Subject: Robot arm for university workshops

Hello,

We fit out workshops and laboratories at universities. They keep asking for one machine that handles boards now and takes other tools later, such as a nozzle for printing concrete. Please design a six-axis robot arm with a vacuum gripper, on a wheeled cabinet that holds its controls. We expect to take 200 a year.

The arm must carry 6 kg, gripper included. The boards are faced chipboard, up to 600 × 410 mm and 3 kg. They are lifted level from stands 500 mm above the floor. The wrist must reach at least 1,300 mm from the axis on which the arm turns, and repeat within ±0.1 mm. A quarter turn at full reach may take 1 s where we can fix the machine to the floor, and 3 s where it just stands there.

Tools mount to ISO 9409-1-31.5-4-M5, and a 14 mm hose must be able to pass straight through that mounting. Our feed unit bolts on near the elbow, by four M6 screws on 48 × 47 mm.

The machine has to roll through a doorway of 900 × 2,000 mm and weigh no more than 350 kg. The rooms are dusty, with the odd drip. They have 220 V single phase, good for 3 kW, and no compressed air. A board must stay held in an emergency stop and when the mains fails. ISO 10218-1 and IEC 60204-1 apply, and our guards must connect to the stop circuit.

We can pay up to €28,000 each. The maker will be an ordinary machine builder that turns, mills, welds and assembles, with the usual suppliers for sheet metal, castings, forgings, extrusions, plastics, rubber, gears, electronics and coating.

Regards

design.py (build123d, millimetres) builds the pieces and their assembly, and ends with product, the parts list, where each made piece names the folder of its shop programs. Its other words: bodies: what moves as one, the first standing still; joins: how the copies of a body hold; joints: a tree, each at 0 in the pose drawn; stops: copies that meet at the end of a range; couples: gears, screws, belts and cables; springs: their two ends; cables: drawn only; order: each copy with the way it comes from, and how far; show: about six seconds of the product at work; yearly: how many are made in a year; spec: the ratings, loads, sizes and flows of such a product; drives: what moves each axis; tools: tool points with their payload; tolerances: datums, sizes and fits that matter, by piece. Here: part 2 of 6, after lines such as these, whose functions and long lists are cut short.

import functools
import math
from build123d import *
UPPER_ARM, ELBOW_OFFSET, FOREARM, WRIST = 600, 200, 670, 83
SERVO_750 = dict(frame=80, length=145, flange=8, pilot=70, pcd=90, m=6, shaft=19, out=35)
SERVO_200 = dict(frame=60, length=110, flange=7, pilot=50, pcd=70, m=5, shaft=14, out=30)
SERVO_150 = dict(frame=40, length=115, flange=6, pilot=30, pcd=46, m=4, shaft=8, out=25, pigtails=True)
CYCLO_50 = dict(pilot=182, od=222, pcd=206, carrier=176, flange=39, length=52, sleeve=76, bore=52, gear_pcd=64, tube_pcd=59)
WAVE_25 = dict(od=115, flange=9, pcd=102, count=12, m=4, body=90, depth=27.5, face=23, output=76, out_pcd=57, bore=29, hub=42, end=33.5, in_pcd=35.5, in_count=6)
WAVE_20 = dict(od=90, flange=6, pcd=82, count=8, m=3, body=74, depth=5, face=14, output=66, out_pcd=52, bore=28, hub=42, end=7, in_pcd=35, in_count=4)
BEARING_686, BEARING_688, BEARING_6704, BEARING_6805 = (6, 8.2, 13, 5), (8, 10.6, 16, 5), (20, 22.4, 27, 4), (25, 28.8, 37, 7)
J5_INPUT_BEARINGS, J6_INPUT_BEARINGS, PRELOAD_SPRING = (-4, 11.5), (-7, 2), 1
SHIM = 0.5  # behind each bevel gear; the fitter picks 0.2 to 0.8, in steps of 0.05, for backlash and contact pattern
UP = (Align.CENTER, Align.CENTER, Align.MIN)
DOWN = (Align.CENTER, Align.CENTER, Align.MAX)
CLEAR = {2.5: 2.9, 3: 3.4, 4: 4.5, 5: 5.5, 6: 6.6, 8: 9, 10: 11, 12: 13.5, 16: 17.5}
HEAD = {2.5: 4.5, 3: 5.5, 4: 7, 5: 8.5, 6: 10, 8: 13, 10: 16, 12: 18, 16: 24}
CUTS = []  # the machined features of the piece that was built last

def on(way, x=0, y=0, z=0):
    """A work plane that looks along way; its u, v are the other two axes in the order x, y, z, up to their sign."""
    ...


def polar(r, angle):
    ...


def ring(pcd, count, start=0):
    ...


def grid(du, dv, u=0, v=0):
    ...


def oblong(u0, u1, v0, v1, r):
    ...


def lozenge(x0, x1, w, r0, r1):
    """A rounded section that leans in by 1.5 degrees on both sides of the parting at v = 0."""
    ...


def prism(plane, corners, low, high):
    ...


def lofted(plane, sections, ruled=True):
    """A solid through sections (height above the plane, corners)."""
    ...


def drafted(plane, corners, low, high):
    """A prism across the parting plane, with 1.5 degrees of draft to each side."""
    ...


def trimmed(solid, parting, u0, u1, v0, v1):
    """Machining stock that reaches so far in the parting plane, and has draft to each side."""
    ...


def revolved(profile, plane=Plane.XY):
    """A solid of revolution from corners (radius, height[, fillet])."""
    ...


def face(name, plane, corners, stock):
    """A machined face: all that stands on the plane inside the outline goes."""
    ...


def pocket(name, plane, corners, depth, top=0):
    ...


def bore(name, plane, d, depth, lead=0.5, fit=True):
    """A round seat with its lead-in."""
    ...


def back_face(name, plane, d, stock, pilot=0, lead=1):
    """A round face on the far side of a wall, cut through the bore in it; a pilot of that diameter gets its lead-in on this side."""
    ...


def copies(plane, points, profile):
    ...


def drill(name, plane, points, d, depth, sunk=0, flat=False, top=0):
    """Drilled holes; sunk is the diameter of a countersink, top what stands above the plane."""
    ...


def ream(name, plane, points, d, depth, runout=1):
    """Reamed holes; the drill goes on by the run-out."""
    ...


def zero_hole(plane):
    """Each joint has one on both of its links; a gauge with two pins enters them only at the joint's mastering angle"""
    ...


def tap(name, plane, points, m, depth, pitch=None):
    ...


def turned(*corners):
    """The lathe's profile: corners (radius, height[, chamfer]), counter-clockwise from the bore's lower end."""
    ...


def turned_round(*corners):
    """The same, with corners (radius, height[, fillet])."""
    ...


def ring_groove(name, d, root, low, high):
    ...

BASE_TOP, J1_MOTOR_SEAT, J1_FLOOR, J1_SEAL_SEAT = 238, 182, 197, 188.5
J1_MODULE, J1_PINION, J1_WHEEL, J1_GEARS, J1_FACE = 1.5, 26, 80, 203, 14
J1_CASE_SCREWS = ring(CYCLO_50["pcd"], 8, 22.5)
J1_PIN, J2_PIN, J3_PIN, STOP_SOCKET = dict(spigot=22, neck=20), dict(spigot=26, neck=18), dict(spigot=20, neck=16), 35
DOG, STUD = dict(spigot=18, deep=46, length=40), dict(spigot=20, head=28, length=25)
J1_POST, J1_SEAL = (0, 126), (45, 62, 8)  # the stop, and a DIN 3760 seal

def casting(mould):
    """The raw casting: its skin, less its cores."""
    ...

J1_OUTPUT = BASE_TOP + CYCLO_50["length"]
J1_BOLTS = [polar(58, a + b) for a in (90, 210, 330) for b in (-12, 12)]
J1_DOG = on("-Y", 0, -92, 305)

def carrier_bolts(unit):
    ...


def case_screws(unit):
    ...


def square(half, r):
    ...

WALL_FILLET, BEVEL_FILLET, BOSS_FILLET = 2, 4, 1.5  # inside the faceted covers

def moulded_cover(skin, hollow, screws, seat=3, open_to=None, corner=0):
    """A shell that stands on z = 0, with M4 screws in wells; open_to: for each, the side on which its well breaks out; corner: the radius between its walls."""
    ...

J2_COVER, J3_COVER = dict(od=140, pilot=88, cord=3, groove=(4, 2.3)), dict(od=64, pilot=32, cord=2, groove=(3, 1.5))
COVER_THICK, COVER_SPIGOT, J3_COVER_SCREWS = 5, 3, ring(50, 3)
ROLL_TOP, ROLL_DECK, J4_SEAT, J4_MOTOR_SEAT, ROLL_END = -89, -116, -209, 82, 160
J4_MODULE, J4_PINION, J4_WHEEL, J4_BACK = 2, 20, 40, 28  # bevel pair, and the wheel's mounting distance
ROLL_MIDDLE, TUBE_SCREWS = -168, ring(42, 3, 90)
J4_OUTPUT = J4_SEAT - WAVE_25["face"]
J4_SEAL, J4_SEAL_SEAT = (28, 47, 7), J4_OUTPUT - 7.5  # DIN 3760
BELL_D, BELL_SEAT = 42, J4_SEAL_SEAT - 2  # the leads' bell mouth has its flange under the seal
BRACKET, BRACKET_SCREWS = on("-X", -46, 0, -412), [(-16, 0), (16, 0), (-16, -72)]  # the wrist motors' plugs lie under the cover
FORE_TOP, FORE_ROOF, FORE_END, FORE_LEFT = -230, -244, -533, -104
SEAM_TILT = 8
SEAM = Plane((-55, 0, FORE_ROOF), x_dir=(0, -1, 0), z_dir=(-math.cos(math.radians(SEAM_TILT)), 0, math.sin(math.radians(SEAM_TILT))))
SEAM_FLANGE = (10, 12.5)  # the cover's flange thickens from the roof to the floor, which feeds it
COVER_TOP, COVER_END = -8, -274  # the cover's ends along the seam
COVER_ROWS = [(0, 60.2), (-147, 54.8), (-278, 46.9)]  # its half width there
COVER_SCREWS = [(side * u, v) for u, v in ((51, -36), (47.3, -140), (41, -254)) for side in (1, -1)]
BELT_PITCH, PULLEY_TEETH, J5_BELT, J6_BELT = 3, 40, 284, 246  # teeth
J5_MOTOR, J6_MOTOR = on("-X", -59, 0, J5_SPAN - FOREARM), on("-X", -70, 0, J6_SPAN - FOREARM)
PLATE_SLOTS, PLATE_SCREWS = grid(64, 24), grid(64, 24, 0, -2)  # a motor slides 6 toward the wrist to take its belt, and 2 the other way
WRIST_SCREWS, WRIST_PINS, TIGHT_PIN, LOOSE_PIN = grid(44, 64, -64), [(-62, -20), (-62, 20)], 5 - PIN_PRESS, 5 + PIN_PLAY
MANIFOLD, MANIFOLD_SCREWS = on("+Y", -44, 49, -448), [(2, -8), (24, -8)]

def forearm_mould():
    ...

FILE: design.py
def make_forearm():
    top, end = on("+Z", z=FORE_TOP), on("-Z", z=FORE_END)
    with BuildPart() as forearm:
        casting(forearm_mould)
        face("top face", top, 180, 5)
        bore("J4 pilot", top, WAVE_25["output"], FORE_TOP - J4_OUTPUT)
        bore("seal seat", on("+Z", z=J4_OUTPUT), J4_SEAL[1], J4_OUTPUT - BELL_SEAT)
        bore("cable way", on("+Z", z=BELL_SEAT), BELL_D, 6.5, 0)
        back_face("screw seats", on("+Z", z=FORE_ROOF), 68, 4)
        drill("J4 screws", on("+Z", z=J4_OUTPUT), ring(WAVE_25["out_pcd"], WAVE_25["count"]), CLEAR[4], 14)
        face("wrist face", end, oblong(-125, -5, -65, 65, 12), 4)
        pocket("belt way", end, oblong(-100, -72, -24, 24, 5.5), 30)
        tap("wrist screws", end, WRIST_SCREWS, 6, 15)
        ream("wrist pins", end, WRIST_PINS, LOOSE_PIN, 7)
        face("cover seat", SEAM, oblong(-80, 80, COVER_END, 30, 11), 14)
        tap("cover screws", SEAM, COVER_SCREWS, 4, SEAM_FLANGE[1] + 1.5)
        for seat in (J5_MOTOR, J6_MOTOR):
            face("motor plate seat", seat, oblong(-41, 41, -29, 25, 5.5), 12)
            tap("motor plate screws", seat, PLATE_SCREWS, 4, 16)
        drill("bracket seats", BRACKET.offset(3), BRACKET_SCREWS, 16, 3, flat=True)
        tap("bracket screws", BRACKET, BRACKET_SCREWS, 5, 10)
        face("manifold seat", MANIFOLD, oblong(-44, 44, -15, 15, 5.5), 4)
        tap("manifold screws", MANIFOLD, MANIFOLD_SCREWS, 4, 7)
        tap("accessory holes", on("+X", -28, 0, -486), [(-28, 0), (-4, 0)], 6, 13)
        tap("tube clip hole", on("+X", -28, 0, -508), [(30, 0)], 4, 10)
        zero_hole(on("+Y", 0, 61.5, FORE_TOP - 7))
    return forearm.part


def make_blanking_plug(d, length, head):
    """A hollow rubber plug, a little wider than its hole; its head lies on z = 0."""
    r = d / 2 + 0.3
    with BuildPart() as plug:
        add(revolved([(r - 2, -length), (r, -length, 0.8), (r, 0), (head / 2, 0), (head / 2, 2, 0.4), (0, 2), (0, 0), (r - 2, 0)]))
    return plug.part


def cover_body(wall):
    """The forearm's skin above the seam, a wall's thickness in; its sides lean in by 1.5 degrees."""
    sections = []
    for v, w in COVER_ROWS:
        high = (SEAM.origin.X - FORE_LEFT) / math.cos(math.radians(SEAM_TILT)) + v * math.tan(math.radians(SEAM_TILT)) - wall
        side, edge = w - wall - 0.026 * high, high - 0.026 * w
        sections.append((-v, [(wall - w, 0), (w - wall, 0), (side, edge, 8.5 - wall), (0, high), (-side, edge, 8.5 - wall)]))
    return lofted(on("-Y"), sections)


def make_forearm_cover():
    """Origin in the seam, z along its normal; the lower end is open for the belts."""
    side = [(COVER_END + 0.6, 0), (COVER_TOP, 0), (COVER_TOP - 0.05, 3), (COVER_TOP - 13, 50), (COVER_END + 3.3, 50)]
    with BuildPart() as cover:
        skin = cover_body(0) & prism(on("+X"), side, -80, 80)
        moulded_cover(skin, cover_body(2.9) & prism(on("+X"), [(v - 3.1, h) for v, h in side], -80, 80), COVER_SCREWS, open_to=(None, None, 0, 180, 0, 180), corner=WALL_FILLET)
    return cover.part


def make_motor_plate():
    with BuildPart() as plate:
        with BuildSketch():
            RectangleRounded(78, 44, 6)
            Circle(SERVO_150["pilot"] / 2 + 0.1, mode=Mode.SUBTRACT)
            with Locations(*PLATE_SLOTS):
                SlotCenterToCenter(8, CLEAR[4], rotation=90, mode=Mode.SUBTRACT)
        extrude(amount=4)
        tap("motor screws", on("+Z", z=4), ring(SERVO_150["pcd"], 4, 45), 4, 6)
    return plate.part


# The plug bracket has its origin on its seats, z toward the cover; power and encoder plugs differ in their ways
BRACKET_SHEET, BRACKET_HEAD, BRACKET_FOOT, BRACKET_WEB, BRACKET_HEIGHT = 1.5, (37, 8), 24, (-92, -14), 21
PLUG_WAYS, PLUG_PITCH, PLUG_HEIGHT, PLUG_ENDS = {"power": 6, "encoder": 8}, 3, 8, (-11, 14)
WRIST_PLUGS = [(kind, on("+X", 0, -26 - 18 * k, 12)) for k, kind in enumerate([*PLUG_WAYS] * 2)]


def plug_half(kind):
    """Half the width of a two-row housing."""
    return PLUG_WAYS[kind] * PLUG_PITCH / 4 + 0.5


def bracket_plan(web):
    """The flat of the plug bracket, with its web reaching so far."""
    (u, v), (low, high) = BRACKET_HEAD, BRACKET_WEB
    return [(-BRACKET_FOOT, low, 2), (web, low), (web, high), (-6, high, 1), (-6, -v, 1), (u, -v, 2), (u, v, 2), (-u, v, 2), (-u, -v, 2), (-BRACKET_FOOT, -v, 1)]


def plug_window(kind):
    return 2 * plug_half(kind) + 3.4, PLUG_HEIGHT + 0.3


def make_plug_bracket():
    t = BRACKET_SHEET
    bend = [(-2 * t, 0), (0, 0, 2 * t), (0, BRACKET_HEIGHT), (-t, BRACKET_HEIGHT), (-t, t, t), (-2 * t, t)]
    with BuildPart() as bracket:
        add(prism(Plane.XY, bracket_plan(-2 * t), 0, t))
        add(prism(on("-Y"), bend, -BRACKET_WEB[1], -BRACKET_WEB[0]))
        add([prism(seat, grid(*plug_window(kind)), -t, 0) for kind, seat in WRIST_PLUGS], mode=Mode.SUBTRACT)
        plain_holes(BRACKET_SCREWS, CLEAR[5], 0, t)
    return bracket.part


def plug_nose(kind, play):
    """One corner is cut off as a key."""
    u, v = plug_half(kind) - 1 - play, PLUG_HEIGHT / 2 - 1 - play
    return [(-u, -v), (u, -v), (u, v - 1.5), (u - 1.5, v), (-u, v)]


def make_wrist_socket(kind):
    """It snaps into the bracket by two ears; the bracket's far face is at z = 0."""
    w, back = plug_half(kind), PLUG_ENDS[0]
    ear = [(w, back), (w + 1.6, back), (w + 1.6, 0), (w + 2.2, 0), (w + 1.6, 2.5), (w + 0.8, 2.5), (w + 0.8, back + 2), (w, back + 2)]
    with BuildPart() as socket:
        add(prism(Plane.XY, grid(2 * w, PLUG_HEIGHT), back, 6))
        add(prism(Plane.XY, grid(2 * w, PLUG_HEIGHT + 3), -BRACKET_SHEET - 1.5, -BRACKET_SHEET))
        add([prism(on(way), ear, -2.5, 2.5) for way in ("-Y", "+Y")])
        add(prism(Plane.XY, plug_nose(kind, 0), 0, 6), mode=Mode.SUBTRACT)
    return socket.part


def make_wrist_plug(kind):
    """The hook of its thumb latch is left out"""
    top = PLUG_HEIGHT / 2
    with BuildPart() as plug:
        add(prism(Plane.XY, grid(2 * plug_half(kind), PLUG_HEIGHT), 6, PLUG_ENDS[1]))
        add(prism(Plane.XY, plug_nose(kind, GAP), 0.5, 6))
        add(prism(on("+X"), [(top, 7), (top + 1, 7), (top + 1, 2), (top + 2, 2), (top + 3, 14), (top + 2, 14), (top + 1.2, 9), (top, 9)], -2, 2))
    return plug.part


# ======================================================================
# Wrist arm and tilting body: origin at the wrist centre
# ======================================================================
WRIST_TOP, WRIST_FLANGE, WRIST_LEFT, WRIST_RIGHT, J5_SEAT, WRIST_R = FOREARM + FORE_END, 13, -100, -57, -67, 48
WRIST_COVER_SCREWS = [(40, 130), (-40, 130), (41, 12), (-41, 12), (15, -37), (-15, -37)]
KEY_WAYS, KEY_WAY_D = on("-Z", z=-29), 9  # for a driver to the two screws under the cover
KEY_WAY_PLACES = [WRIST_SCREWS[0], WRIST_SCREWS[3]]
J5_OUTPUT, SPRING_FLOOR = J5_SEAT + WAVE_20["face"], J5_SEAT + J5_INPUT_BEARINGS[1] + BEARING_6805[3] + PRELOAD_SPRING
TILT_FACE, CAP_SEAT, CAP_D, J6_SEAT, J6_TOP, MOUTH_D = -55, -30, 63, -59, -36, 50
J6_MODULE, J6_PINION, J6_WHEEL, J6_GEARS = 0.8, 20, 76, J6_SEAT + WAVE_20["end"]
BEVEL_PINION, BEVEL_WHEEL = 18, 36
PINION_X = -J6_MODULE * (J6_PINION + J6_WHEEL) / 2
TILT_SCREWS = [polar(WAVE_20["out_pcd"] / 2, 45 * k) for k in range(-1, 6)]
TILT_CAP_SCREWS = [polar(26, a) for a in (67.5, 112.5, 202.5, 337.5)]
WAVE_20_SCREWS = ring(WAVE_20["pcd"], WAVE_20["count"], 22.5)
SPACER_SCREW = on("-X", J5_OUTPUT, 0, -29.5)
WRIST_FILLER, PINION_SEAT, PINION_SEAT_D = on("+Y", 0, 50, -49.5), on("-Z", PINION_X, 0, -43.5), 13.02
BEARINGS_Z = (-42, -27)  # the pinion shaft's; the upper one lies against a shoulder


@functools.cache
def wrist_arm_mould():
    left, seat = WRIST_LEFT - 3, WRIST_TOP - WRIST_FLANGE
    rows = [(0, -60, WRIST_R - 0.5), (100, -59, 45.5), (112, -45, 45.5), (seat, -28, 46), (WRIST_TOP + 4, -28, 46)]
    arm = trimmed(lofted(Plane.XY, [(z, lozenge(left, x, w, 3, 7)) for z, x, w in rows]), "-Y", -200, 0, -100, WRIST_TOP + 3.2)
    head = trimmed(prism(on("+X"), 2 * WRIST_R, -110, -50), "-Y", left - 0.4, WRIST_RIGHT + 3.2, -100, 100)
    belt_room = drafted(on("-Y"), oblong(-130, -75, -15, 116, 6), -19, 19)
    way = revolved([(0, -80), (18, -80), (18, -70), (33, -69), (33, -27), (0, -24)], on("+X"))
    return arm.fuse(head), [belt_room.fuse(way)]


def make_wrist_arm():
    left, right, top, seat = on("-X", WRIST_LEFT), on("+X", WRIST_RIGHT), on("+Z", z=WRIST_TOP), WRIST_TOP - WRIST_FLANGE
    with BuildPart() as arm:
        casting(wrist_arm_mould)
        face("cover face", left, oblong(-65, 65, -65, 155, 12), 4)
        pocket("belt room", left, oblong(-24, 24, -24, 165, 23), 28)
        pocket("screw room", left, oblong(-40, 40, 24, seat, 3.2), 21)
        tap("cover screws", left, WRIST_COVER_SCREWS, 3, 7)
        face("J5 face", right, 124, 4)
        bore("flange room", right, WAVE_20["od"] + 1, WRIST_RIGHT - J5_SEAT, 0, False)
        bore("J5 pilot", on("+X", J5_SEAT), WAVE_20["body"], WAVE_20["end"] + 0.5)
        tap("J5 screws", on("+X", J5_SEAT), WAVE_20_SCREWS, 3, 8)
        for y in (-32, 32):
            pocket("screw seat", on("+X", -27), oblong(y - 9, y + 9, 96, seat, 3.2), 21)
        face("top face", top, oblong(-125, -5, -65, 65, 12), 4)
        drill("screws", top, WRIST_SCREWS, CLEAR[6], WRIST_FLANGE + 1)
        ream("pins", top, WRIST_PINS, TIGHT_PIN, 7)
        drill("plug seats", KEY_WAYS.offset(12), KEY_WAY_PLACES, 12, 12, flat=True)
        drill("key ways", KEY_WAYS, KEY_WAY_PLACES, KEY_WAY_D, 55)
        zero_hole(on("+Y", -73, WRIST_R + 0.5, 0))
    return arm.part


def make_wrist_cover():
    with BuildPart() as cover:
        add(prism(Plane.XY, [(-WRIST_R + 0.5, -WRIST_R + 1, WRIST_R - 2), (WRIST_R - 0.5, -WRIST_R + 1, WRIST_R - 2), (45, WRIST_TOP - 0.5, 2), (-45, WRIST_TOP - 0.5, 2)], 0, 3))
        drill("screws", on("+Z", z=3), WRIST_COVER_SCREWS, CLEAR[3], 4, sunk=6.8)
    return cover.part


@functools.cache
def tilting_body_mould():
    left, low = TILT_FACE - 3.2, J6_SEAT - 3.4
    boss = trimmed(revolved([(0, -60), (WRIST_R, -60), (WRIST_R, -37, 3), (32.5, -27), (0, -27)], on("+X")), "-Y", -100, -27.4, -100, 100)
    barrel = trimmed(revolved([(0, -64), (50, -64), (50, -44, 4), (31.6, -32.5), (0, -32.5)]), "-Y", -100, 100, -100, J6_TOP + 3)
    web = lofted(Plane.XY, [(z, lozenge(-60.5, x, w, r, 4)) for z, x, w, r in [(-63.5, -4, 43.5, 18), (-45, -6, 47, 6), (-33, -20, 47, 4), (-20, -29, 47.3, 3), (0, -36, 47.5, 3)]])
    ribs = drafted(on("-Y"), [(-50, -52), (16, -52), (16, -43), (-29, -31, 30), (-37, 15), (-50, 15)], -45, 45)
    mark = drafted(on("-Y"), oblong(40, 55, -61, -41, 2), -9, 9)  # pad for J6's witness mark
    room = revolved([(0, -91), (30, -88), (30, -48, 2), (22, -47), (22, -11), (0, -9)])
    return trimmed(boss.fuse(barrel, web, ribs, mark), "-Y", left, 100, low, 100), [room]


def make_tilting_body():
    left, cap, under, shoulder = on("-X", TILT_FACE), on("+X", CAP_SEAT), on("-Z", z=J6_SEAT), BEARINGS_Z[1] + 5
    with BuildPart() as body:
        casting(tilting_body_mould)
        face("J5 face", left, oblong(-65, 65, -78, 65, 12), 4)
        bore("J5 pilot", left, WAVE_20["output"], J5_OUTPUT - TILT_FACE)
        bore("J5 input bearing", on("-X", J5_OUTPUT), BEARING_6805[2], SPRING_FLOOR - J5_OUTPUT, 0.3)
        tap("spacer screw", SPACER_SCREW, [(0, 0)], 3, 10)
        bore("cap seat", cap.offset(12), CAP_D, 12, 0)
        bore("gear room", cap, 34, 24, 0, False)
        pocket("pinion room", cap, oblong(-9, 9, -20.5, 0, 5.2), 18)
        drill("J5 screws", cap, TILT_SCREWS, CLEAR[4], 24)
        drill("J5 screw heads", cap, TILT_SCREWS, 7.5, 9, flat=True)
        tap("cap screws", cap, TILT_CAP_SCREWS, 3, 7)
        face("J6 face", under, 150, 5)
        bore("J6 pilot", under, WAVE_20["body"], 5.5)
        bore("wheel room", under.offset(-5.5), 66, 8.5, 0, False)
        bore("mouth seat", on("-Z", z=-45), MOUTH_D, 13, 0)
        bore("pinion way", on("-Z", PINION_X, 0, J6_SEAT), 19, 15.5, 0, False)
        bore("bearing seat", PINION_SEAT, PINION_SEAT_D, shoulder - PINION_SEAT.origin.Z, 0.3)
        drill("pinion hub way", on("-Z", PINION_X, 0, shoulder), [(0, 0)], 11.6, 3)
        tap("J6 screws", under, WAVE_20_SCREWS, 3, 8)
        face("mouth face", on("+Z", z=J6_TOP), MOUTH_D + 4.4, 22)
        tap("grease plug", WRIST_FILLER, [(0, 0)], 8, 8, 1)
        drill("grease way", WRIST_FILLER, [(0, 0)], 5, 19)
        zero_hole(on("+Y", -46, WRIST_R + 0.5, 0))
    return body.part


# ======================================================================
# Bought motors and reducers
# ======================================================================
PLAY, GAP, PRESS = 0.015, 0.05, 0.005  # off the radius of a pilot, between the running parts of a unit, and off a bearing's seat
KEYS = {19: (6, 2.5), 14: (5, 2)}  # DIN 6885 keys by shaft: width, height above the shaft
SLEEVE_D, SHAFT_THREAD, FLAT = 32, 6, 0.5  # shafts without a key have a flat under each set screw
INPUT_SEAT = 10  # an input gear's screw lies so far inside the carrier's far end
J6_SEAL = (19, 30, 4)  # in the last reducer's output, on the mouth's tube


def plain_holes(points, d, low, high, plane=Plane.XY):
    add(copies(plane, points, [(0, low), (d / 2, low), (d / 2, high), (0, high)]), mode=Mode.SUBTRACT)


def keyway(shaft, low, high):
    width, height = KEYS[shaft]
    return prism(Plane.XY, oblong(0, shaft / 2 + height + 0.3, -width / 2, width / 2, 0), low, high)


def rotor_profile(size, gap):
    r, core, length = size["shaft"] / 2 + gap, size["frame"] / 4 + gap, size["length"]
    low, high = -round(0.58 * length) - gap, -round(0.14 * length) + gap
    return [(0, 6 - length - gap), (r, 6 - length - gap), (r, low), (core, low), (core, high), (r, high), (r, size["out"] - 0.5), (r - 0.5, size["out"]), (0, size["out"])]


def servo_plug(size, side):
    """Where the power (-1) or the encoder (1) lead leaves its plug, along +y; pigtails leave their outlet sideways, along +x."""
    z = -round(0.89 * size["length"])
    return (0, size["frame"] / 2 - 2, z - 4 * side) if size.get("pigtails") else (side * round(0.15 * size["frame"]), size["frame"] / 2, z)


def make_servo_case(size):
    frame, half, neck = size["frame"], size["frame"] / 2, -round(0.78 * size["length"])
    corners, relief = ring(size["pcd"], 4, 45), HEAD[size["m"]] / 2 + 0.8
    with BuildPart() as case:
        add(prism(Plane.XY, square(half, frame / 20), neck, 0))
        add([prism(on("+Z", u + math.copysign(10, u), v + math.copysign(10, v)), square(relief + 10, relief), neck, -size["flange"]) for u, v in corners], mode=Mode.SUBTRACT)
        add(prism(Plane.XY, square(round(0.37 * frame), round(0.13 * frame)), -size["length"], neck))  # encoder cap
        with Locations(*(servo_plug(size, side) for side in (-1, 1))):
            if size.get("pigtails"):
                Box(10, 7, 8, align=(Align.MAX, Align.CENTER, Align.CENTER))
            else:
                Box(0.2 * frame, 0.15 * frame, 0.16 * size["length"], align=(Align.CENTER, Align.MAX, Align.CENTER))
        add(revolved([(0, 0), (size["pilot"] / 2 - PLAY, 0), (size["pilot"] / 2 - PLAY, 2.5), (size["pilot"] / 2 - 0.5, 3), (0, 3)]))
        add(revolved(rotor_profile(size, GAP)), mode=Mode.SUBTRACT)
        plain_holes(corners, CLEAR[size["m"]], -size["flange"], 0)
    return case.part


def make_servo_rotor(size):
    shaft, out = size["shaft"], size["out"]
    with BuildPart() as rotor:
        add(revolved(rotor_profile(size, -PLAY)))
        if shaft in KEYS:
            width, height = KEYS[shaft]
            add(prism(on("+X"), oblong(PLAY - width / 2, width / 2 - PLAY, 8, out - 2, width / 2 - 0.2), 0, shaft / 2 + height))
        else:
            add(prism(Plane.XY, oblong(-shaft, shaft, shaft / 2 - FLAT, shaft, 0), 8, out), mode=Mode.SUBTRACT)
        if shaft == 19:
            plain_holes([(0, 0)], SHAFT_THREAD, out - 16, out)
    return rotor.part


def make_cyclo_case(size):
    (low, high), (near, far) = size["ends"], size["flange"]
    r, body, od = size["carrier"] / 2 + GAP, size["body"] / 2 - PLAY, size["od"] / 2
    with BuildPart() as case:
        add(revolved([(r, low), (body, low, 0.5), (body, near), (od, near, 0.8), (od, far, 0.8), (body, far), (body, high, 0.5), (r, high), (r, far + GAP), (r + 4, far + GAP), (r + 4, near - GAP), (r, near - GAP)]))
        plain_holes(case_screws(size), CLEAR[size["m"]], near, far)
    return case.part


def make_cyclo_carrier(size, tapped=0):
    """Tapped so deep in its far end, or with bolt holes right through and a seat there for a cover."""
    (near, far), high, length = size["flange"], size["ends"][1], size["length"]
    r, tip, mouth = size["carrier"] / 2 - PLAY, size["tip"] / 2 + 0.3, SLEEVE_D / 2 + 1
    with BuildPart() as carrier:
        add(revolved([(mouth, 0), (r, 0, 0.5), (r, near), (r + 4, near), (r + 4, far), (r, far), (r, high), (r - 2, high), (r - 2, length), (tip, length), (tip, 36), (mouth, 36)]))
        plain_holes(carrier_bolts(size), size["bolt"] if tapped else CLEAR[size["bolt"]], length - tapped if tapped else 0, length)
        if not tapped:
            groove, depth = J3_COVER["groove"]
            plain_holes([(0, 0)], J3_COVER["pilot"], length - COVER_SPIGOT - 1, length)
            plain_holes([(0, 0)], J3_COVER["pilot"] + 2 * groove, length - depth, length)
            plain_holes(J3_COVER_SCREWS, 4, length - 10, length)
    return carrier.part


def make_cyclo_input(size, servo, wall):
    """The input gear, bored and keyed to the motor that stands a wall's thickness behind the carrier's seat."""
    start, end, top = 5 - wall, servo["out"] - wall, size["length"] - INPUT_SEAT
    r, hole = servo["shaft"] / 2, CLEAR[SHAFT_THREAD] / 2
    with BuildPart() as gear:
        add(revolved([(r, start + 0.5), (r + 0.5, start), (SLEEVE_D / 2, start), (SLEEVE_D / 2, end + 6, 1), (size["tip"] / 2, end + 6), (size["tip"] / 2, top, 1), (hole, top), (hole, end), (r, end)]))
        add(keyway(servo["shaft"], start, end), mode=Mode.SUBTRACT)
    return gear.part


J1_SCREW_SEAT, J1_SLEEVE = 30, J1_GEARS + J1_FACE - 3 - BASE_TOP
J1_GEAR_SCREWS, J1_TUBE_SCREWS, J1_TUBE_D = ring(CYCLO_50["gear_pcd"], 6), ring(CYCLO_50["tube_pcd"], 3, 30), J1_SEAL[0]


def make_hollow_case():
    r, pilot, od, flange = CYCLO_50["carrier"] / 2 + GAP, CYCLO_50["pilot"] / 2 - PLAY, CYCLO_50["od"] / 2, CYCLO_50["flange"]
    with BuildPart() as case:
        add(revolved([(r, -16), (pilot, -16, 0.5), (pilot, 0), (od, 0, 1), (od, flange, 0.5), (95, flange), (95, flange + 9), (r, flange + 9), (r, 30 + GAP), (r + 4, 30 + GAP), (r + 4, 10 - GAP), (r, 10 - GAP)]))
        plain_holes(J1_CASE_SCREWS, CLEAR[8], 0, flange)
        plain_holes(J1_CASE_SCREWS, HEAD[8] + 1, J1_SCREW_SEAT, flange)
        add(prism(Plane.XY.rotated((0, 0, -72)), oblong(od - 0.6, od + 1, -0.75, 0.75, 0), flange - 14, flange), mode=Mode.SUBTRACT)  # witness mark
    return case.part


def make_hollow_output():
    r, way, top = CYCLO_50["carrier"] / 2 - PLAY, CYCLO_50["sleeve"] / 2 + GAP, CYCLO_50["length"]
    with BuildPart() as output:
        add(revolved([(way, -14), (r, -14), (r, 10), (r + 4, 10), (r + 4, 30), (r, 30), (r, top, 0.5), (J1_TUBE_D / 2, top), (J1_TUBE_D / 2, 30), (way, 30), (way, 20 + GAP), (way + 4, 20 + GAP), (way + 4, 10 - GAP), (way, 10 - GAP)]))
        plain_holes(J1_BOLTS, 10, top - 18, top)
        plain_holes(J1_TUBE_SCREWS, 4, top - 10, top)
    return output.part


def make_hollow_input():
    r, way = CYCLO_50["sleeve"] / 2 - PLAY, CYCLO_50["bore"] / 2
    with BuildPart() as sleeve:
        add(revolved([(way, J1_SLEEVE), (r, J1_SLEEVE, 0.5), (r, 10), (r + 4, 10), (r + 4, 20), (r, 20), (r, 29), (way, 29)]))
        plain_holes(J1_GEAR_SCREWS, 5, J1_SLEEVE, J1_SLEEVE + 12)
    return sleeve.part


def wave_screws(size):
    return ring(size["pcd"], size["count"], 180 / size["count"])


def output_screws(size):
    return ring(size["out_pcd"], size["count"])


def input_screws(size):
    return ring(size["in_pcd"], size["in_count"], 45)


def make_wave_case(size, opening=0, wall=2.5):
    r, hub, body, od = size["output"] / 2 + GAP, opening / 2 or size["hub"] / 2 + GAP, size["body"] / 2 - PLAY, size["od"] / 2
    back, flange, nose = -size["depth"], size["flange"], size["face"] - 3
    with BuildPart() as case:
        add(revolved([(hub, back), (body, back, 0.4), (body, 0), (od, 0), (od, flange), (body, flange), (body, nose), (r, nose), (r, 8 + GAP), (r + 1.5, 8 + GAP), (r + 1.5, 3 - GAP), (r, 3 - GAP), (r, back + wall), (hub, back + wall)]))
        plain_holes(wave_screws(size), CLEAR[size["m"]], 0, flange)
    return case.part


def make_wave_output(size, seal=None):
    r, hub, back, top = size["output"] / 2 - PLAY, size["hub"] / 2 + GAP, 3 - size["depth"], size["face"]
    with BuildPart() as output:
        add(revolved([(hub, back), (r, back), (r, 3), (r + 1.5, 3), (r + 1.5, 8), (r, 8), (r, top, 0.4), (size["bore"] / 2, top), (size["bore"] / 2, top - 5), (hub, top - 5), (hub, 4 + GAP), (hub + 4, 4 + GAP), (hub + 4, -GAP), (hub, -GAP)]))
        plain_holes(output_screws(size), 4, top - 9, top)
        if seal:
            plain_holes([(0, 0)], seal[1], top - seal[2], top)
    return output.part


def make_wave_input(size):
    """The wave generator's hollow shaft, with a tapped end."""
    r, way, end, top = size["hub"] / 2 - PLAY, size["bore"] / 2, -size["end"], size["face"] - 5.5
    with BuildPart() as shaft:
        add(revolved([(way, end), (r, end), (r, 0), (r + 4, 0), (r + 4, 4), (r, 4), (r, top), (way, top)]))
        plain_holes(input_screws(size), 3, end, end + 8)
    return shaft.part


def make_j6_input():
    """It turns on the mouth's tube, with a bearing on each side of the land in its bore."""
    (near, far), (_, _, od, width) = J6_INPUT_BEARINGS, BEARING_6704
    seat, land, top = od / 2 - PRESS, od / 2 - 1, WAVE_20["face"]
    with BuildPart() as shaft:
        add(make_wave_input({**WAVE_20, "bore": 2 * land}))
        add(revolved([(0, near), (seat, near), (seat, near + width), (land, near + width), (land, far), (seat, far), (seat, top), (0, top)]), mode=Mode.SUBTRACT)
    return shaft.part


PULLEY_WIDTH, NOSE_D = 11.5, 24
J5_CIRCLIP = dict(root=16.8, bore=13.6, thick=1, groove=1.1, edge=1.4)  # without lugs, in the DIN 472 groove of a 16 bore
NOSE_RECESS = J5_CIRCLIP["edge"] + J5_CIRCLIP["groove"]
J5_OPENING, J5_WALL, J5_GENERATOR, HOUSING_SCREWS = 52, 6, 45, ring(63, 4, 45)


def make_j5_case():
    back = -WAVE_20["depth"]
    with BuildPart() as case:
        add(make_wave_case(WAVE_20, J5_OPENING, J5_WALL))
        plain_holes(HOUSING_SCREWS, 3, back, back + J5_WALL - 0.5)
    return case.part


def make_j5_output():
    r, way, back, top = WAVE_20["output"] / 2 - PLAY, J5_GENERATOR / 2, J5_WALL + 0.5 - WAVE_20["depth"], WAVE_20["face"]
    with BuildPart() as output:
        add(revolved([(way, back), (r, back), (r, 3), (r + 1.5, 3), (r + 1.5, 8), (r, 8), (r, top, 0.4), (way, top)]))
        plain_holes(output_screws(WAVE_20), 4, top - 9, top)
    return output.part


def make_j5_input():
    """The wave generator between two k5 journals, and a nose for the pulley. In the nose, the cross shaft's bearing lies between a shoulder and a circlip."""
    (near, far), (d, _, _, width), end = J5_INPUT_BEARINGS, BEARING_6805, -WAVE_20["end"]
    r, shoulder, cam, nose, tip = d / 2 + PRESS, d / 2 + 1.5, J5_GENERATOR / 2 - GAP, NOSE_D / 2 - PLAY, end - PULLEY_WIDTH
    outside = [(nose, tip, 0.4), (nose, end), (r, end), (r, near + width), (shoulder, near + width), (shoulder, near + width + 1.5), (cam, near + width + 1.5), (cam, far - 1), (shoulder, far - 1), (shoulder, far), (r, far), (r, far + width, 0.4)]
    floor = tip + NOSE_RECESS + BEARING_688[3]
    with BuildPart() as shaft:
        add(revolved([(8 - PRESS, tip), *outside, (10, far + width), (10, end), (6.8, end - 2), (6.8, floor), (8 - PRESS, floor)]))
        plain_holes([(0, 0)], J5_CIRCLIP["root"], tip + J5_CIRCLIP["edge"], tip + NOSE_RECESS)
        add(prism(Plane.XY, oblong(-8, 8, NOSE_D / 2 - FLAT, NOSE_D, 0), tip + 3, end - 3), mode=Mode.SUBTRACT)
    return shaft.part


def make_j5_circlip():
    """It takes the thrust of the wrist's bevel wheel."""
    with BuildPart() as circlip:
        add(make_washer(J5_CIRCLIP["bore"], J5_CIRCLIP["root"], J5_CIRCLIP["thick"]))
        Box(J5_CIRCLIP["root"], 4, 2 * J5_CIRCLIP["thick"], align=(Align.MIN, Align.CENTER, Align.CENTER), mode=Mode.SUBTRACT)
    return circlip.part


# ======================================================================
# ======================================================================
def tooth_gap(module, count, backlash, place):
    """The gap between two 20 degree involute teeth; place turns (radius, across) into a point."""
    pitch = module * count / 2
    base = pitch * math.cos(math.radians(20))
    involute = lambda r: math.sqrt((r / base) ** 2 - 1) - math.acos(base / r)
    angle = lambda r: (math.pi * module / 2 + backlash) / (2 * pitch) + involute(r) - involute(pitch)
    left, right = ([place(r * math.cos(angle(r)), side * r * math.sin(angle(r))) for r in (max(base, pitch - 0.85 * module), pitch + 0.1 * module, pitch + 1.2 * module)] for side in (1, -1))
    root = Edge.make_three_point_arc(left[0], place(pitch - 1.25 * module, 0), right[0])
    return Wire([root, Edge.make_three_point_arc(*right), Edge.make_line(right[2], left[2]), Edge.make_three_point_arc(*left[::-1])])


def spur_teeth(module, count, low, high):
    backlash = round(0.05 * module, 2)
    gap = Solid.extrude(Face(tooth_gap(module, count, backlash, lambda u, v: (u, v, low))), (0, 0, high - low))
    CUTS.append(dict(kind="teeth", name="teeth", plane=Plane.XY, module=module, count=count, low=low, high=high, backlash=backlash))
    add([gap.rotate(Axis.Z, 360 * (k + 0.5) / count) for k in range(count)], mode=Mode.SUBTRACT)


def bevel_gear(module, count, mate, width, bore, hub, back, web=None):
    """A straight bevel gear with its apex at the origin."""
    cone, reach = math.atan2(count, mate), module * math.hypot(count, mate) / 2
    at = lambda s, h: (s * math.sin(cone) + h * s / reach * math.cos(cone), s * math.cos(cone) - h * s / reach * math.sin(cone))
    toe, heel = at(reach - width, -1.6 * module), at(reach, -1.6 * module)
    front = [(bore / 2, web), (toe[0] - 2, web)] if web else [(bore / 2, toe[1])]
    add(revolved([*front, toe, at(reach - width, module), at(reach, module), heel, (hub / 2, heel[1]), (hub / 2, back), (bore / 2, back)]))
    virtual = count / math.cos(cone)

    def section(s):
        return tooth_gap(module, virtual, 0.08 * module, lambda u, v: (at(s, u - module * virtual / 2)[0], v * s / reach, at(s, u - module * virtual / 2)[1]))
    gap = Solid.make_loft([section(reach - width - module / 2), section(reach + module / 2)], True)
    add([gap.rotate(Axis.Z, 360 * (k + 0.5 * (count < mate)) / count) for k in range(count)], mode=Mode.SUBTRACT)


def set_screw_hole(z, m, start, end):
    plain_holes([(0, z)], m, start, end, on("+X"))


PINION_HUB, J1_SET_SCREW = 10, 5


def make_j1_pinion():
    r, tip = SERVO_750["shaft"] / 2, J1_MODULE * (J1_PINION + 2) / 2
    with BuildPart() as pinion:
        turned((r, 0, 0.5), (17, 0, 0.5), (17, PINION_HUB), (tip, PINION_HUB, 0.4), (tip, PINION_HUB + J1_FACE, 0.4), (r, PINION_HUB + J1_FACE, 0.5))
        spur_teeth(J1_MODULE, J1_PINION, PINION_HUB, PINION_HUB + J1_FACE)
        add(keyway(SERVO_750["shaft"], 0, PINION_HUB + J1_FACE), mode=Mode.SUBTRACT)
        tap("set screw", on("+X", 17, 0, J1_SET_SCREW), [(0, 0)], 5, 7)
    return pinion.part


def make_centre_gear():
    r, seat, tip = CYCLO_50["bore"] / 2, CYCLO_50["sleeve"] / 2, J1_MODULE * (J1_WHEEL + 2) / 2
    with BuildPart() as gear:
        turned((r, 0, 0.5), (tip, 0, 0.4), (tip, J1_FACE, 0.4), (seat, J1_FACE, 0.5), (seat, J1_FACE - 3), (r, J1_FACE - 3, 0.5))
        spur_teeth(J1_MODULE, J1_WHEEL, 0, J1_FACE)
        drill("screws", on("-Z"), J1_GEAR_SCREWS, CLEAR[5], J1_FACE - 2)
    return gear.part


J4_WEB, J4_HUB_END, J4_SET_SCREW = J4_BACK - 6, 76, 64
J4_SHAFT_END = J4_MOTOR_SEAT - SERVO_200["out"]


def make_j4_wheel():
    """The rim on its back centres it on the reducer's input."""
    seat, back = WAVE_25["hub"] / 2, J4_BACK - SHIM
    with BuildPart() as wheel:
        bevel_gear(J4_MODULE, J4_WHEEL, J4_PINION, 14, WAVE_25["bore"], 66, back, J4_WEB)
        add(revolved([(seat, back), (seat + 4, back), (seat + 4, J4_BACK + 3), (seat + 0.5, J4_BACK + 3), (seat, J4_BACK + 2.5)]))
        plain_holes(input_screws(WAVE_25), CLEAR[3], J4_WEB, back, Plane.XY)
    return wheel.part


def make_j4_shim():
    with BuildPart() as shim:
        add(make_washer(WAVE_25["bore"], WAVE_25["hub"] - 0.3, SHIM))
        plain_holes(input_screws(WAVE_25), CLEAR[3], 0, SHIM)
    return shim.part


def make_j4_pinion():
    """The step in its bore seats on a shim on the motor shaft's end, which sets the mounting distance."""
    r, step = SERVO_200["shaft"] / 2, J4_SHAFT_END - SHIM
    with BuildPart() as pinion:
        bevel_gear(J4_MODULE, J4_PINION, J4_WHEEL, 14, 6, 28, J4_HUB_END)
        add(revolved([(0, step), (r, step), (r, J4_HUB_END - 0.5), (r + 0.5, J4_HUB_END), (0, J4_HUB_END)]), mode=Mode.SUBTRACT)
        add(keyway(SERVO_200["shaft"], step, J4_HUB_END), mode=Mode.SUBTRACT)
        set_screw_hole(J4_SET_SCREW, 4, 8, 15)
    return pinion.part


BEVEL_BACK, BEVEL_SET_SCREW = 17, 13
BEVEL_PINION_BACK, BEVEL_PINION_SCREW = -BEARINGS_Z[1] - 5, 18.5


def make_wrist_bevel_wheel():
    with BuildPart() as wheel:
        bevel_gear(J6_MODULE, BEVEL_WHEEL, BEVEL_PINION, 5, 8, 16, BEVEL_BACK)
        set_screw_hole(BEVEL_SET_SCREW, 3, 0, 9)
    return wheel.part

def make_wrist_bevel_pinion():
    with BuildPart() as pinion:
        bevel_gear(J6_MODULE, BEVEL_PINION, BEVEL_WHEEL, 5, 6, 11, BEVEL_PINION_BACK - SHIM)
        set_screw_hole(BEVEL_PINION_SCREW, 3, 0, 6)
    return pinion.part


J5_PULLEY = J5_SEAT - WAVE_20["end"]  # inner faces of the two belt drives
J6_PULLEY = J5_PULLEY - PULLEY_WIDTH - 1.5
J5_BEARING, CAP_BEARING = J5_PULLEY - PULLEY_WIDTH + NOSE_RECESS, CAP_SEAT - 6
SHAFT_STEPS, PINION_TOP = (J6_PULLEY - PULLEY_WIDTH, J5_BEARING + 5, PINION_X - BEVEL_BACK - SHIM, CAP_BEARING + 5), -11
CAP_SHOULDER, JOURNAL = CAP_BEARING - 0.5, 3.003  # 6 k5


def shaft_flat(plane):
    face("flat", plane, oblong(-8, 8, -3, 3, 2.7), 2 * FLAT)


def make_cross_shaft():
    """Origin at the wrist centre, z along +x. The bearing at the pulley locates it; in the cap's it is free to slide."""
    left, shoulder, wheel, right = SHAFT_STEPS
    with BuildPart() as shaft:
        turned((0, left), (4, left, 0.4), (4, shoulder), (5, shoulder), (5, wheel), (4, wheel), (4, CAP_SHOULDER, 0.2), (3, CAP_SHOULDER), (3, right, 0.4), (0, right))
        for z in (J6_PULLEY - PULLEY_WIDTH / 2, PINION_X - BEVEL_SET_SCREW):
            shaft_flat(on("+Y", 0, 4 - FLAT, z))
    return shaft.part


def make_pinion_shaft():
    """Origin level with the wrist centre."""
    tip, low, high = J6_MODULE * (J6_PINION + 2) / 2, J6_GEARS - 1, J6_GEARS + 7
    with BuildPart() as shaft:
        turned((0, low), (tip, low, 0.2), (tip, high, 0.2), (4, high), (4, BEARINGS_Z[0]), (JOURNAL, BEARINGS_Z[0]), (JOURNAL, PINION_TOP, 0.4), (0, PINION_TOP))
        shaft_flat(on("+X", 3 - FLAT, 0, -BEVEL_PINION_SCREW))
        spur_teeth(J6_MODULE, J6_PINION, low, high)
    return shaft.part


def make_bearing_spacer():
    height = BEARINGS_Z[1] - BEARINGS_Z[0] - 5
    with BuildPart() as spacer:
        turned((4.5, 0), (6.48, 0, 0.3), (6.48, height, 0.3), (4.5, height))
    return spacer.part


def make_j6_wheel():
    r, seat, tip = BEARING_6704[2] / 2 - 1, WAVE_20["hub"] / 2, J6_MODULE * (J6_WHEEL + 2) / 2
    with BuildPart() as wheel:
        turned((r, 0), (seat, 0), (seat, -1, 0.3), (tip, -1, 0.2), (tip, 6, 0.2), (r, 6))
        spur_teeth(J6_MODULE, J6_WHEEL, -1, 6)
        drill("screws", on("+Z", z=6), input_screws(WAVE_20), CLEAR[3], 7, sunk=6.8)
    return wheel.part


PULLEY_R = BELT_PITCH * PULLEY_TEETH / (2 * math.pi)  # HTD 3M: the land lies 0.38 inside the pitch line
MOTOR_HUB = 7


def make_pulley(bore, hub=0, length=0, first_tooth=0):
    """A flanged pulley on z = 0 to its width; the hub stands below, and takes the set screw if it is long enough."""
    with BuildPart() as pulley:
        with BuildSketch(Plane.XY.offset(1)):
            Circle(PULLEY_R - 0.38)
            with PolarLocations(PULLEY_R - 0.68, PULLEY_TEETH, first_tooth):
                Circle(0.98, mode=Mode.SUBTRACT)
        extrude(amount=PULLEY_WIDTH - 2)
        with Locations((0, 0, 0), (0, 0, PULLEY_WIDTH - 1)):
            Cylinder(21, 1, align=UP)
        if hub:
            Cylinder(hub / 2, length, align=DOWN)
        plain_holes([(0, 0)], bore, -length, PULLEY_WIDTH)
        set_screw_hole(-length / 2 if length == MOTOR_HUB else PULLEY_WIDTH / 2, 3, 0, PULLEY_R)
    return pulley.part


def make_belt(count):
    """An endless belt round two pulleys, at the origin and on +x."""
    span, land, back = (count - PULLEY_TEETH) * BELT_PITCH / 2, PULLEY_R - 0.38, PULLEY_R + 0.8

    def at(s, r):
        side, s = divmod(s, count * BELT_PITCH / 2)
        u, v = (s, -r) if s <= span else (span + r * math.sin((s - span) / PULLEY_R), -r * math.cos((s - span) / PULLEY_R))
        return (span - u, -v) if side % 2 else (u, v)
    edges = []
    for s in range(0, count * BELT_PITCH, BELT_PITCH):
        edges += [Edge.make_three_point_arc(at(s - 0.88, land), at(s, land - 1.15), at(s + 0.88, land)), Edge.make_line(at(s + 0.88, land), at(s + BELT_PITCH - 0.88, land))]
    with BuildPart() as belt:
        with BuildSketch():
            with Locations((span / 2, 0)):
                SlotCenterToCenter(span, 2 * back)
            add(Face(Wire(edges)), mode=Mode.SUBTRACT)
        extrude(amount=4.5, both=True)
    return belt.part


def make_inner_ring(size):
    with BuildPart() as inner:
        Cylinder(size[1] / 2, size[3], align=UP)
        Hole(size[0] / 2)
    return inner.part


def make_outer_ring(size):
    with BuildPart() as outer:
        Cylinder(size[2] / 2, size[3], align=UP)
        Hole(size[1] / 2 + GAP)
    return outer.part


def make_bearing_housing():
    """Origin as the J5 reducer's. Piloted in its case, it takes the pull of both belts."""
    seat, pilot, rim, back, end = BEARING_6805[2] / 2, J5_OPENING / 2 - PLAY, WAVE_20["body"] / 2 - 0.5, -WAVE_20["depth"], -WAVE_20["end"]
    low, high = J5_INPUT_BEARINGS[0], J5_INPUT_BEARINGS[0] + BEARING_6805[3]
    with BuildPart() as housing:
        turned((22, end), (rim, end, 0.3), (rim, back), (pilot, back), (pilot, back + J5_WALL, 0.4), (21.5, back + J5_WALL), (21.5, high), (seat, high, 0.4), (seat, low), (17, low), (17, low - 1.5), (22, low - 1.5))
        drill("screws", on("-Z", z=end), HOUSING_SCREWS, CLEAR[3], back - end + 1, sunk=6.8)
    return housing.part


# ======================================================================
# Rings, tubes, caps and stops
# ======================================================================
TUBE_FLANGE, RING_HEIGHT, J4_RING_SEAT, J6_RING_SEAT = 5, 19, 13, 10
J4_RING_D, J6_RING_D, GASKET = 138, 100, 1


def make_j1_tube():
    r, low = J1_TUBE_D / 2 - 0.05, J1_MOTOR_SEAT - 2 - J1_OUTPUT
    with BuildPart() as tube:
        turned((19.5, low, 1), (r, low, 1), (r, 0), (35, 0), (35, TUBE_FLANGE, 0.5), (19.5, TUBE_FLANGE, 2))
        drill("screws", on("+Z", z=TUBE_FLANGE), J1_TUBE_SCREWS, CLEAR[4], TUBE_FLANGE + 1)
    return tube.part


def make_j4_tube():
    r, low = J4_SEAL[0] / 2 - 0.05, FORE_ROOF - 2 - ROLL_DECK
    with BuildPart() as tube:
        turned_round((11.5, low, 1), (r - 1, low), (r, low + 2.5), (r, -6), (15.95, -6, 0.5), (15.95, 0), (26, 0), (26, TUBE_FLANGE, 0.5), (11.5, TUBE_FLANGE, 6))
        drill("screws", on("+Z", z=TUBE_FLANGE), TUBE_SCREWS, CLEAR[3], TUBE_FLANGE + 1)
    return tube.part


def make_bell_mouth():
    """It turns with the forearm and its leads; its throat, narrower than the J4 tube, keeps them off the tube's end"""
    r, room, rim, top = BELL_D / 2 + 0.04, J4_SEAL[0] / 2 + 1, J4_SEAL[1] / 2 - 0.25, J4_SEAL_SEAT - BELL_SEAT
    with BuildPart() as bell:
        turned_round((10, -16, 8), (r, -16, 1.5), (r, 0), (rim, 0), (rim, top), (room, top), (room, -5.5), (10, -5.5, 2))
    return bell.part


def make_shaft_seal(shaft, bore, width):
    """The open side, along +z, faces the grease."""
    lip, r, wall = shaft / 2 - 0.1, bore / 2, min(2, (bore - shaft) / 8)
    with BuildPart() as seal:
        add(revolved([(lip, 0), (r, 0, 0.5), (r, width), (r - wall, width), (r - wall, wall), (lip + 1.3 * wall, wall), (lip + 1.3 * wall, width - 1), (lip, width - 1)]))
    return seal.part


def make_joint_ring(size, od, seat, gap, zero):
    """It clamps the flange of a strain-wave unit; its skirt stops short of the housing by the gap."""
    nose, skirt = size["body"] / 2 + 0.5, size["od"] / 2 + 0.1
    with BuildPart() as joint_ring:
        turned((skirt, gap, 0.4), (od / 2, gap, 0.5), (od / 2, RING_HEIGHT, 1.5), (nose, RING_HEIGHT, 0.5), (nose, size["flange"], 0.3), (skirt, size["flange"]))
        drill("screws", on("+Z", z=RING_HEIGHT), wave_screws(size), CLEAR[size["m"]], RING_HEIGHT - size["flange"] + 1)
        drill("heads", on("+Z", z=RING_HEIGHT), wave_screws(size), HEAD[size["m"]] + 0.5, RING_HEIGHT - seat, flat=True)
        zero_hole(zero)
    return joint_ring.part


def make_j4_ring():
    return make_joint_ring(WAVE_25, J4_RING_D, J4_RING_SEAT, 0.3, on("-Y", 0, -J4_RING_D / 2, 14))


def make_j6_ring():
    """Its zero hole pairs with the tool flange's pin hole."""
    return make_joint_ring(WAVE_20, J6_RING_D, J6_RING_SEAT, 0.8 * GASKET, on("+Z", 44, 0, RING_HEIGHT))


def make_wrist_gasket():
    """Under the J6 ring's skirt, where the pinion's way reaches past the reducer's flange"""
    return make_washer(WAVE_20["od"] + 0.1, J6_RING_D - 0.4, GASKET)


def make_tilt_cap():
    with BuildPart() as cap:
        turned((0, 0.5), (5, 0.5), (5, -1), (6.5 - PRESS, -1), (6.5 - PRESS, -6, 0.3), (8.5, -6, 0.3), (8.5, 0), (CAP_D / 2 - PLAY, 0, 0.3), (CAP_D / 2 - PLAY, 3, 0.5), (0, 3))
        drill("screws", on("+Z", z=3), TILT_CAP_SCREWS, CLEAR[3], 4, sunk=6.8)
    return cap.part


SNAP_RING = dict(root=19.2, od=22.7, thick=1.2, groove=1.3)  # for a 20 shaft, without lugs
SNAP_RING_SEAT = J6_SEAT - J6_INPUT_BEARINGS[1] - BEARING_6704[3] - SNAP_RING["groove"]


def make_mouth():
    """It lines the way through the last joint. The spigot is a press fit; the tube carries the J6 input's bearings, and the J6 seal runs on its end."""
    r, tube, journal, collar = MOUTH_D / 2 + 0.04, J6_SEAL[0] / 2, BEARING_6704[0] / 2 - PRESS, BEARING_6704[1] / 2 - 0.2
    shoulder, groove = J6_SEAT - J6_INPUT_BEARINGS[0] - J6_TOP, SNAP_RING_SEAT - J6_TOP
    with BuildPart() as mouth:
        turned((8, -39), (tube, -39, 0.8), (tube, groove - 2.4), (journal, groove - 1.5), (journal, shoulder), (collar, shoulder), (collar, -8.5), (r, -8.5, 0.5), (r, 0), (27, 0), (27, 2, 0.5), (23, 2, 0.5), (22, -5), (8, -6.5))
        ring_groove("snap ring groove", BEARING_6704[0], SNAP_RING["root"], groove, groove + SNAP_RING["groove"])
    return mouth.part


def make_input_spacer():
    """It lies between the inner rings of the J6 input's bearings; its belly keeps it in line until the mouth's tube enters."""
    way, rim, belly, height = BEARING_6704[0] / 2 + 0.05, BEARING_6704[1] / 2 - 0.1, 12.2, J6_INPUT_BEARINGS[1] - J6_INPUT_BEARINGS[0] - BEARING_6704[3]
    with BuildPart() as spacer:
        turned((way, 0), (rim, 0), (belly, 1.1), (belly, height - 1.1), (rim, height), (way, height, 0.3))
    return spacer.part


def make_snap_ring():
    with BuildPart() as snap_ring:
        add(make_washer(SNAP_RING["root"], SNAP_RING["od"], SNAP_RING["thick"]))
        Box(SNAP_RING["od"], 3, 2 * SNAP_RING["thick"], align=(Align.MIN, Align.CENTER, Align.CENTER), mode=Mode.SUBTRACT)
    return snap_ring.part


# ISO 9409-1-31.5-4-M5: spigot 40 h8, 6 high, recess 20 H7, pin hole 5 H7
FLANGE_SCREWS, FLANGE_PIN, FLANGE_SPIGOT, FLANGE_SEAT, FLANGE_RECESS = ring(31.5, 4, 45), polar(31.5 / 2, 0), 40, 6, 20
FLANGE_THICK = WRIST + J6_SEAT - WAVE_20["face"]


def make_tool_flange():
    pilot, nose, way, under = WAVE_20["output"] / 2, FLANGE_SPIGOT / 2, FLANGE_RECESS / 2, on("-Z")
    with BuildPart() as flange:
        turned((way, 0, 0.5), (nose, 0, 0.5), (nose, FLANGE_SEAT), (36, FLANGE_SEAT, 0.5), (36, FLANGE_THICK + 2, 0.3), (pilot, FLANGE_THICK + 2, 0.4), (pilot, FLANGE_THICK), (way, FLANGE_THICK, 0.3))
        drill("screws", on("-Z", z=FLANGE_SEAT), output_screws(WAVE_20), CLEAR[4], FLANGE_THICK - FLANGE_SEAT + 1, sunk=9)
        tap("tool screws", under, FLANGE_SCREWS, 5, FLANGE_THICK + 2)
        ream("tool pin", under, [FLANGE_PIN], 5, FLANGE_THICK + 1)
    return flange.part


PIN_LENGTH, BUFFER_LENGTH, STOP_PRESS = 41, 20, 0.02
POST_LENGTH = J1_DOG.origin.Z - BASE_TOP - BUFFER_LENGTH / 2
SMALL_BUFFER, LARGE_BUFFER = (J3_PIN["neck"], 22), (J2_PIN["neck"], 34)  # bore, outside


def spigot(pin, deep=STOP_SOCKET - 1):
    """The end of a stop that is pressed into its socket, as far as the shoulder on z = 0."""
    r = pin["spigot"] / 2 + STOP_PRESS
    return [(0, -deep), (r, -deep, 1), (r, 0)]


def necked(pin, height):
    collar = pin["spigot"] / 2 + 2
    return [*spigot(pin), (collar, 0, 0.3), (collar, 2.5, 0.3), (pin["neck"] / 2, height)]


def extractor_thread(z):
    tap("extractor thread", on("+Z", z=z), [(0, 0)], 8, 10)


def make_stop_dog():
    r = DOG["spigot"] / 2
    with BuildPart() as dog:
        turned(*spigot(DOG, DOG["deep"]), (r + 2, 0, 0.3), (r + 2, 2, 0.3), (r, 4), (r, DOG["length"], 1), (0, DOG["length"]))
    return dog.part


def make_stop_post():
    r, top = SMALL_BUFFER[0] / 2, POST_LENGTH + BUFFER_LENGTH + 1
    with BuildPart() as post:
        turned(*necked(J1_PIN, 7), (J1_PIN["neck"] / 2, POST_LENGTH, 0.3), (r, POST_LENGTH), (r, top, 1), (0, top))
        extractor_thread(top)
    return post.part


def make_stop_pin(size):
    with BuildPart() as pin:
        turned(*necked(size, 5), (size["neck"] / 2, PIN_LENGTH, 0.5), (0, PIN_LENGTH))
        extractor_thread(PIN_LENGTH)
    return pin.part


def make_shoulder_stop():
    return make_stop_pin(J2_PIN)


def make_elbow_stop():
    return make_stop_pin(J3_PIN)


def make_stop_stud():
    r = STUD["head"] / 2
    with BuildPart() as stud:
        turned(*spigot(STUD), (r, 0, 0.3), (r, STUD["length"], 1), (0, STUD["length"]))
    return stud.part


def make_buffer(size):
    r, outside = size[0] / 2 - 0.25, size[1] / 2
    with BuildPart() as sleeve:
        add(revolved([(r, 0), (outside, 0, 0.5), (outside, BUFFER_LENGTH, 0.5), (r, BUFFER_LENGTH)]))
    return sleeve.part


# ======================================================================
# Screws, nuts and fittings
# ======================================================================
KEY_SIZE = {3: 2.5, 4: 3, 5: 4, 6: 5, 8: 6, 10: 8, 12: 10}
G18 = dict(m=9.728, pitch=0.907)  # G1/8


def hexagon(flats, low, high):
    return prism(Plane.XY, ring(flats / math.cos(math.pi / 6), 6), low, high)


@functools.cache
def make_screw(standard, m, length):
    r, tip = m / 2, [(0, -length), (0.42 * m, -length), (m / 2, 0.08 * m - length)]
    head, top, key = {
        "ISO4762": ([(r, 0), (HEAD[m] / 2, 0), (HEAD[m] / 2, 0.9 * m), (HEAD[m] / 2 - 0.1 * m, m)], m, KEY_SIZE[m]),
        "ISO7380": ([(r, 0), (0.95 * m, 0), (0.95 * m, 0.1 * m), (0.75 * m, 0.38 * m), (0.42 * m, 0.55 * m)], 0.55 * m, 0.63 * m),
        "ISO10642": ([(r, -0.62 * m), (1.12 * m, 0)], 0, 0.63 * m),
        "ISO4026": ([(r, 0)], 0, r),
    }[standard]
    with BuildPart() as screw:
        add(revolved([*tip, *head, (0, top)]))
        add(hexagon(key, top - 0.45 * m, top), mode=Mode.SUBTRACT)
    return screw.part


def make_nut(m, flats, height):
    with BuildPart() as nut:
        add(hexagon(flats, 0, height))
        add(revolved([(m / 2, 0), (flats / 2, 0), (0.6 * flats, 0.06 * flats), (0.6 * flats, height - 0.06 * flats), (flats / 2, height), (m / 2, height)]), mode=Mode.INTERSECT)
    return nut.part


def make_pin(d, length):
    with BuildPart() as pin:
        add(revolved([(0, 0), (0.4 * d, 0), (d / 2, 0.1 * d), (d / 2, length - 0.1 * d), (0.4 * d, length), (0, length)]))
    return pin.part


def make_diamond_pin(d, length, shank):
    """Its g6 head, below an undercut, is relieved along x, so that it clocks the base and lets the two holes' distance vary by 0.15 each way."""
    lands = [(-0.6, -d / 2), (0.6, -d / 2), (0.4 * d, 0), (0.6, d / 2), (-0.6, d / 2), (-0.4 * d, 0)]
    head, neck, seat = d / 2 - 0.005, 0.35 * d, length / 2
    with BuildPart() as pin:
        add(revolved([(0, 0), (neck, 0), (head, 2), (head, seat - 1), (neck, seat - 1), (neck, seat), (shank / 2, seat), (shank / 2, length - 0.1 * shank), (0.4 * shank, length), (0, length)]))
        add(prism(Plane.XY, 2 * d, 0, length / 2).cut(prism(Plane.XY, lands, 0, length / 2)), mode=Mode.SUBTRACT)
    return pin.part


def make_grease_plug():
    with BuildPart() as plug:
        add(revolved([(0, -8), (5, -8), (5, 0), (7, 0), (7, 3, 0.5), (0, 3)]))
        add(hexagon(5, -2, 3), mode=Mode.SUBTRACT)
    return plug.part


PLUG_RING = 1


def make_washer(bore, od, thick):
    with BuildPart() as washer:
        Cylinder(od / 2, thick, align=UP)
        Hole(bore / 2)
    return washer.part


# Cable glands by thread: spanner, height, length of thread, bore; the locknut's spanner and height
GLAND_SIZES = {12: (15, 21, 8, 7, 18, 5), 20: (25, 27, 9, 13, 26, 6), 32: (36, 35, 10, 22, 41, 7)}
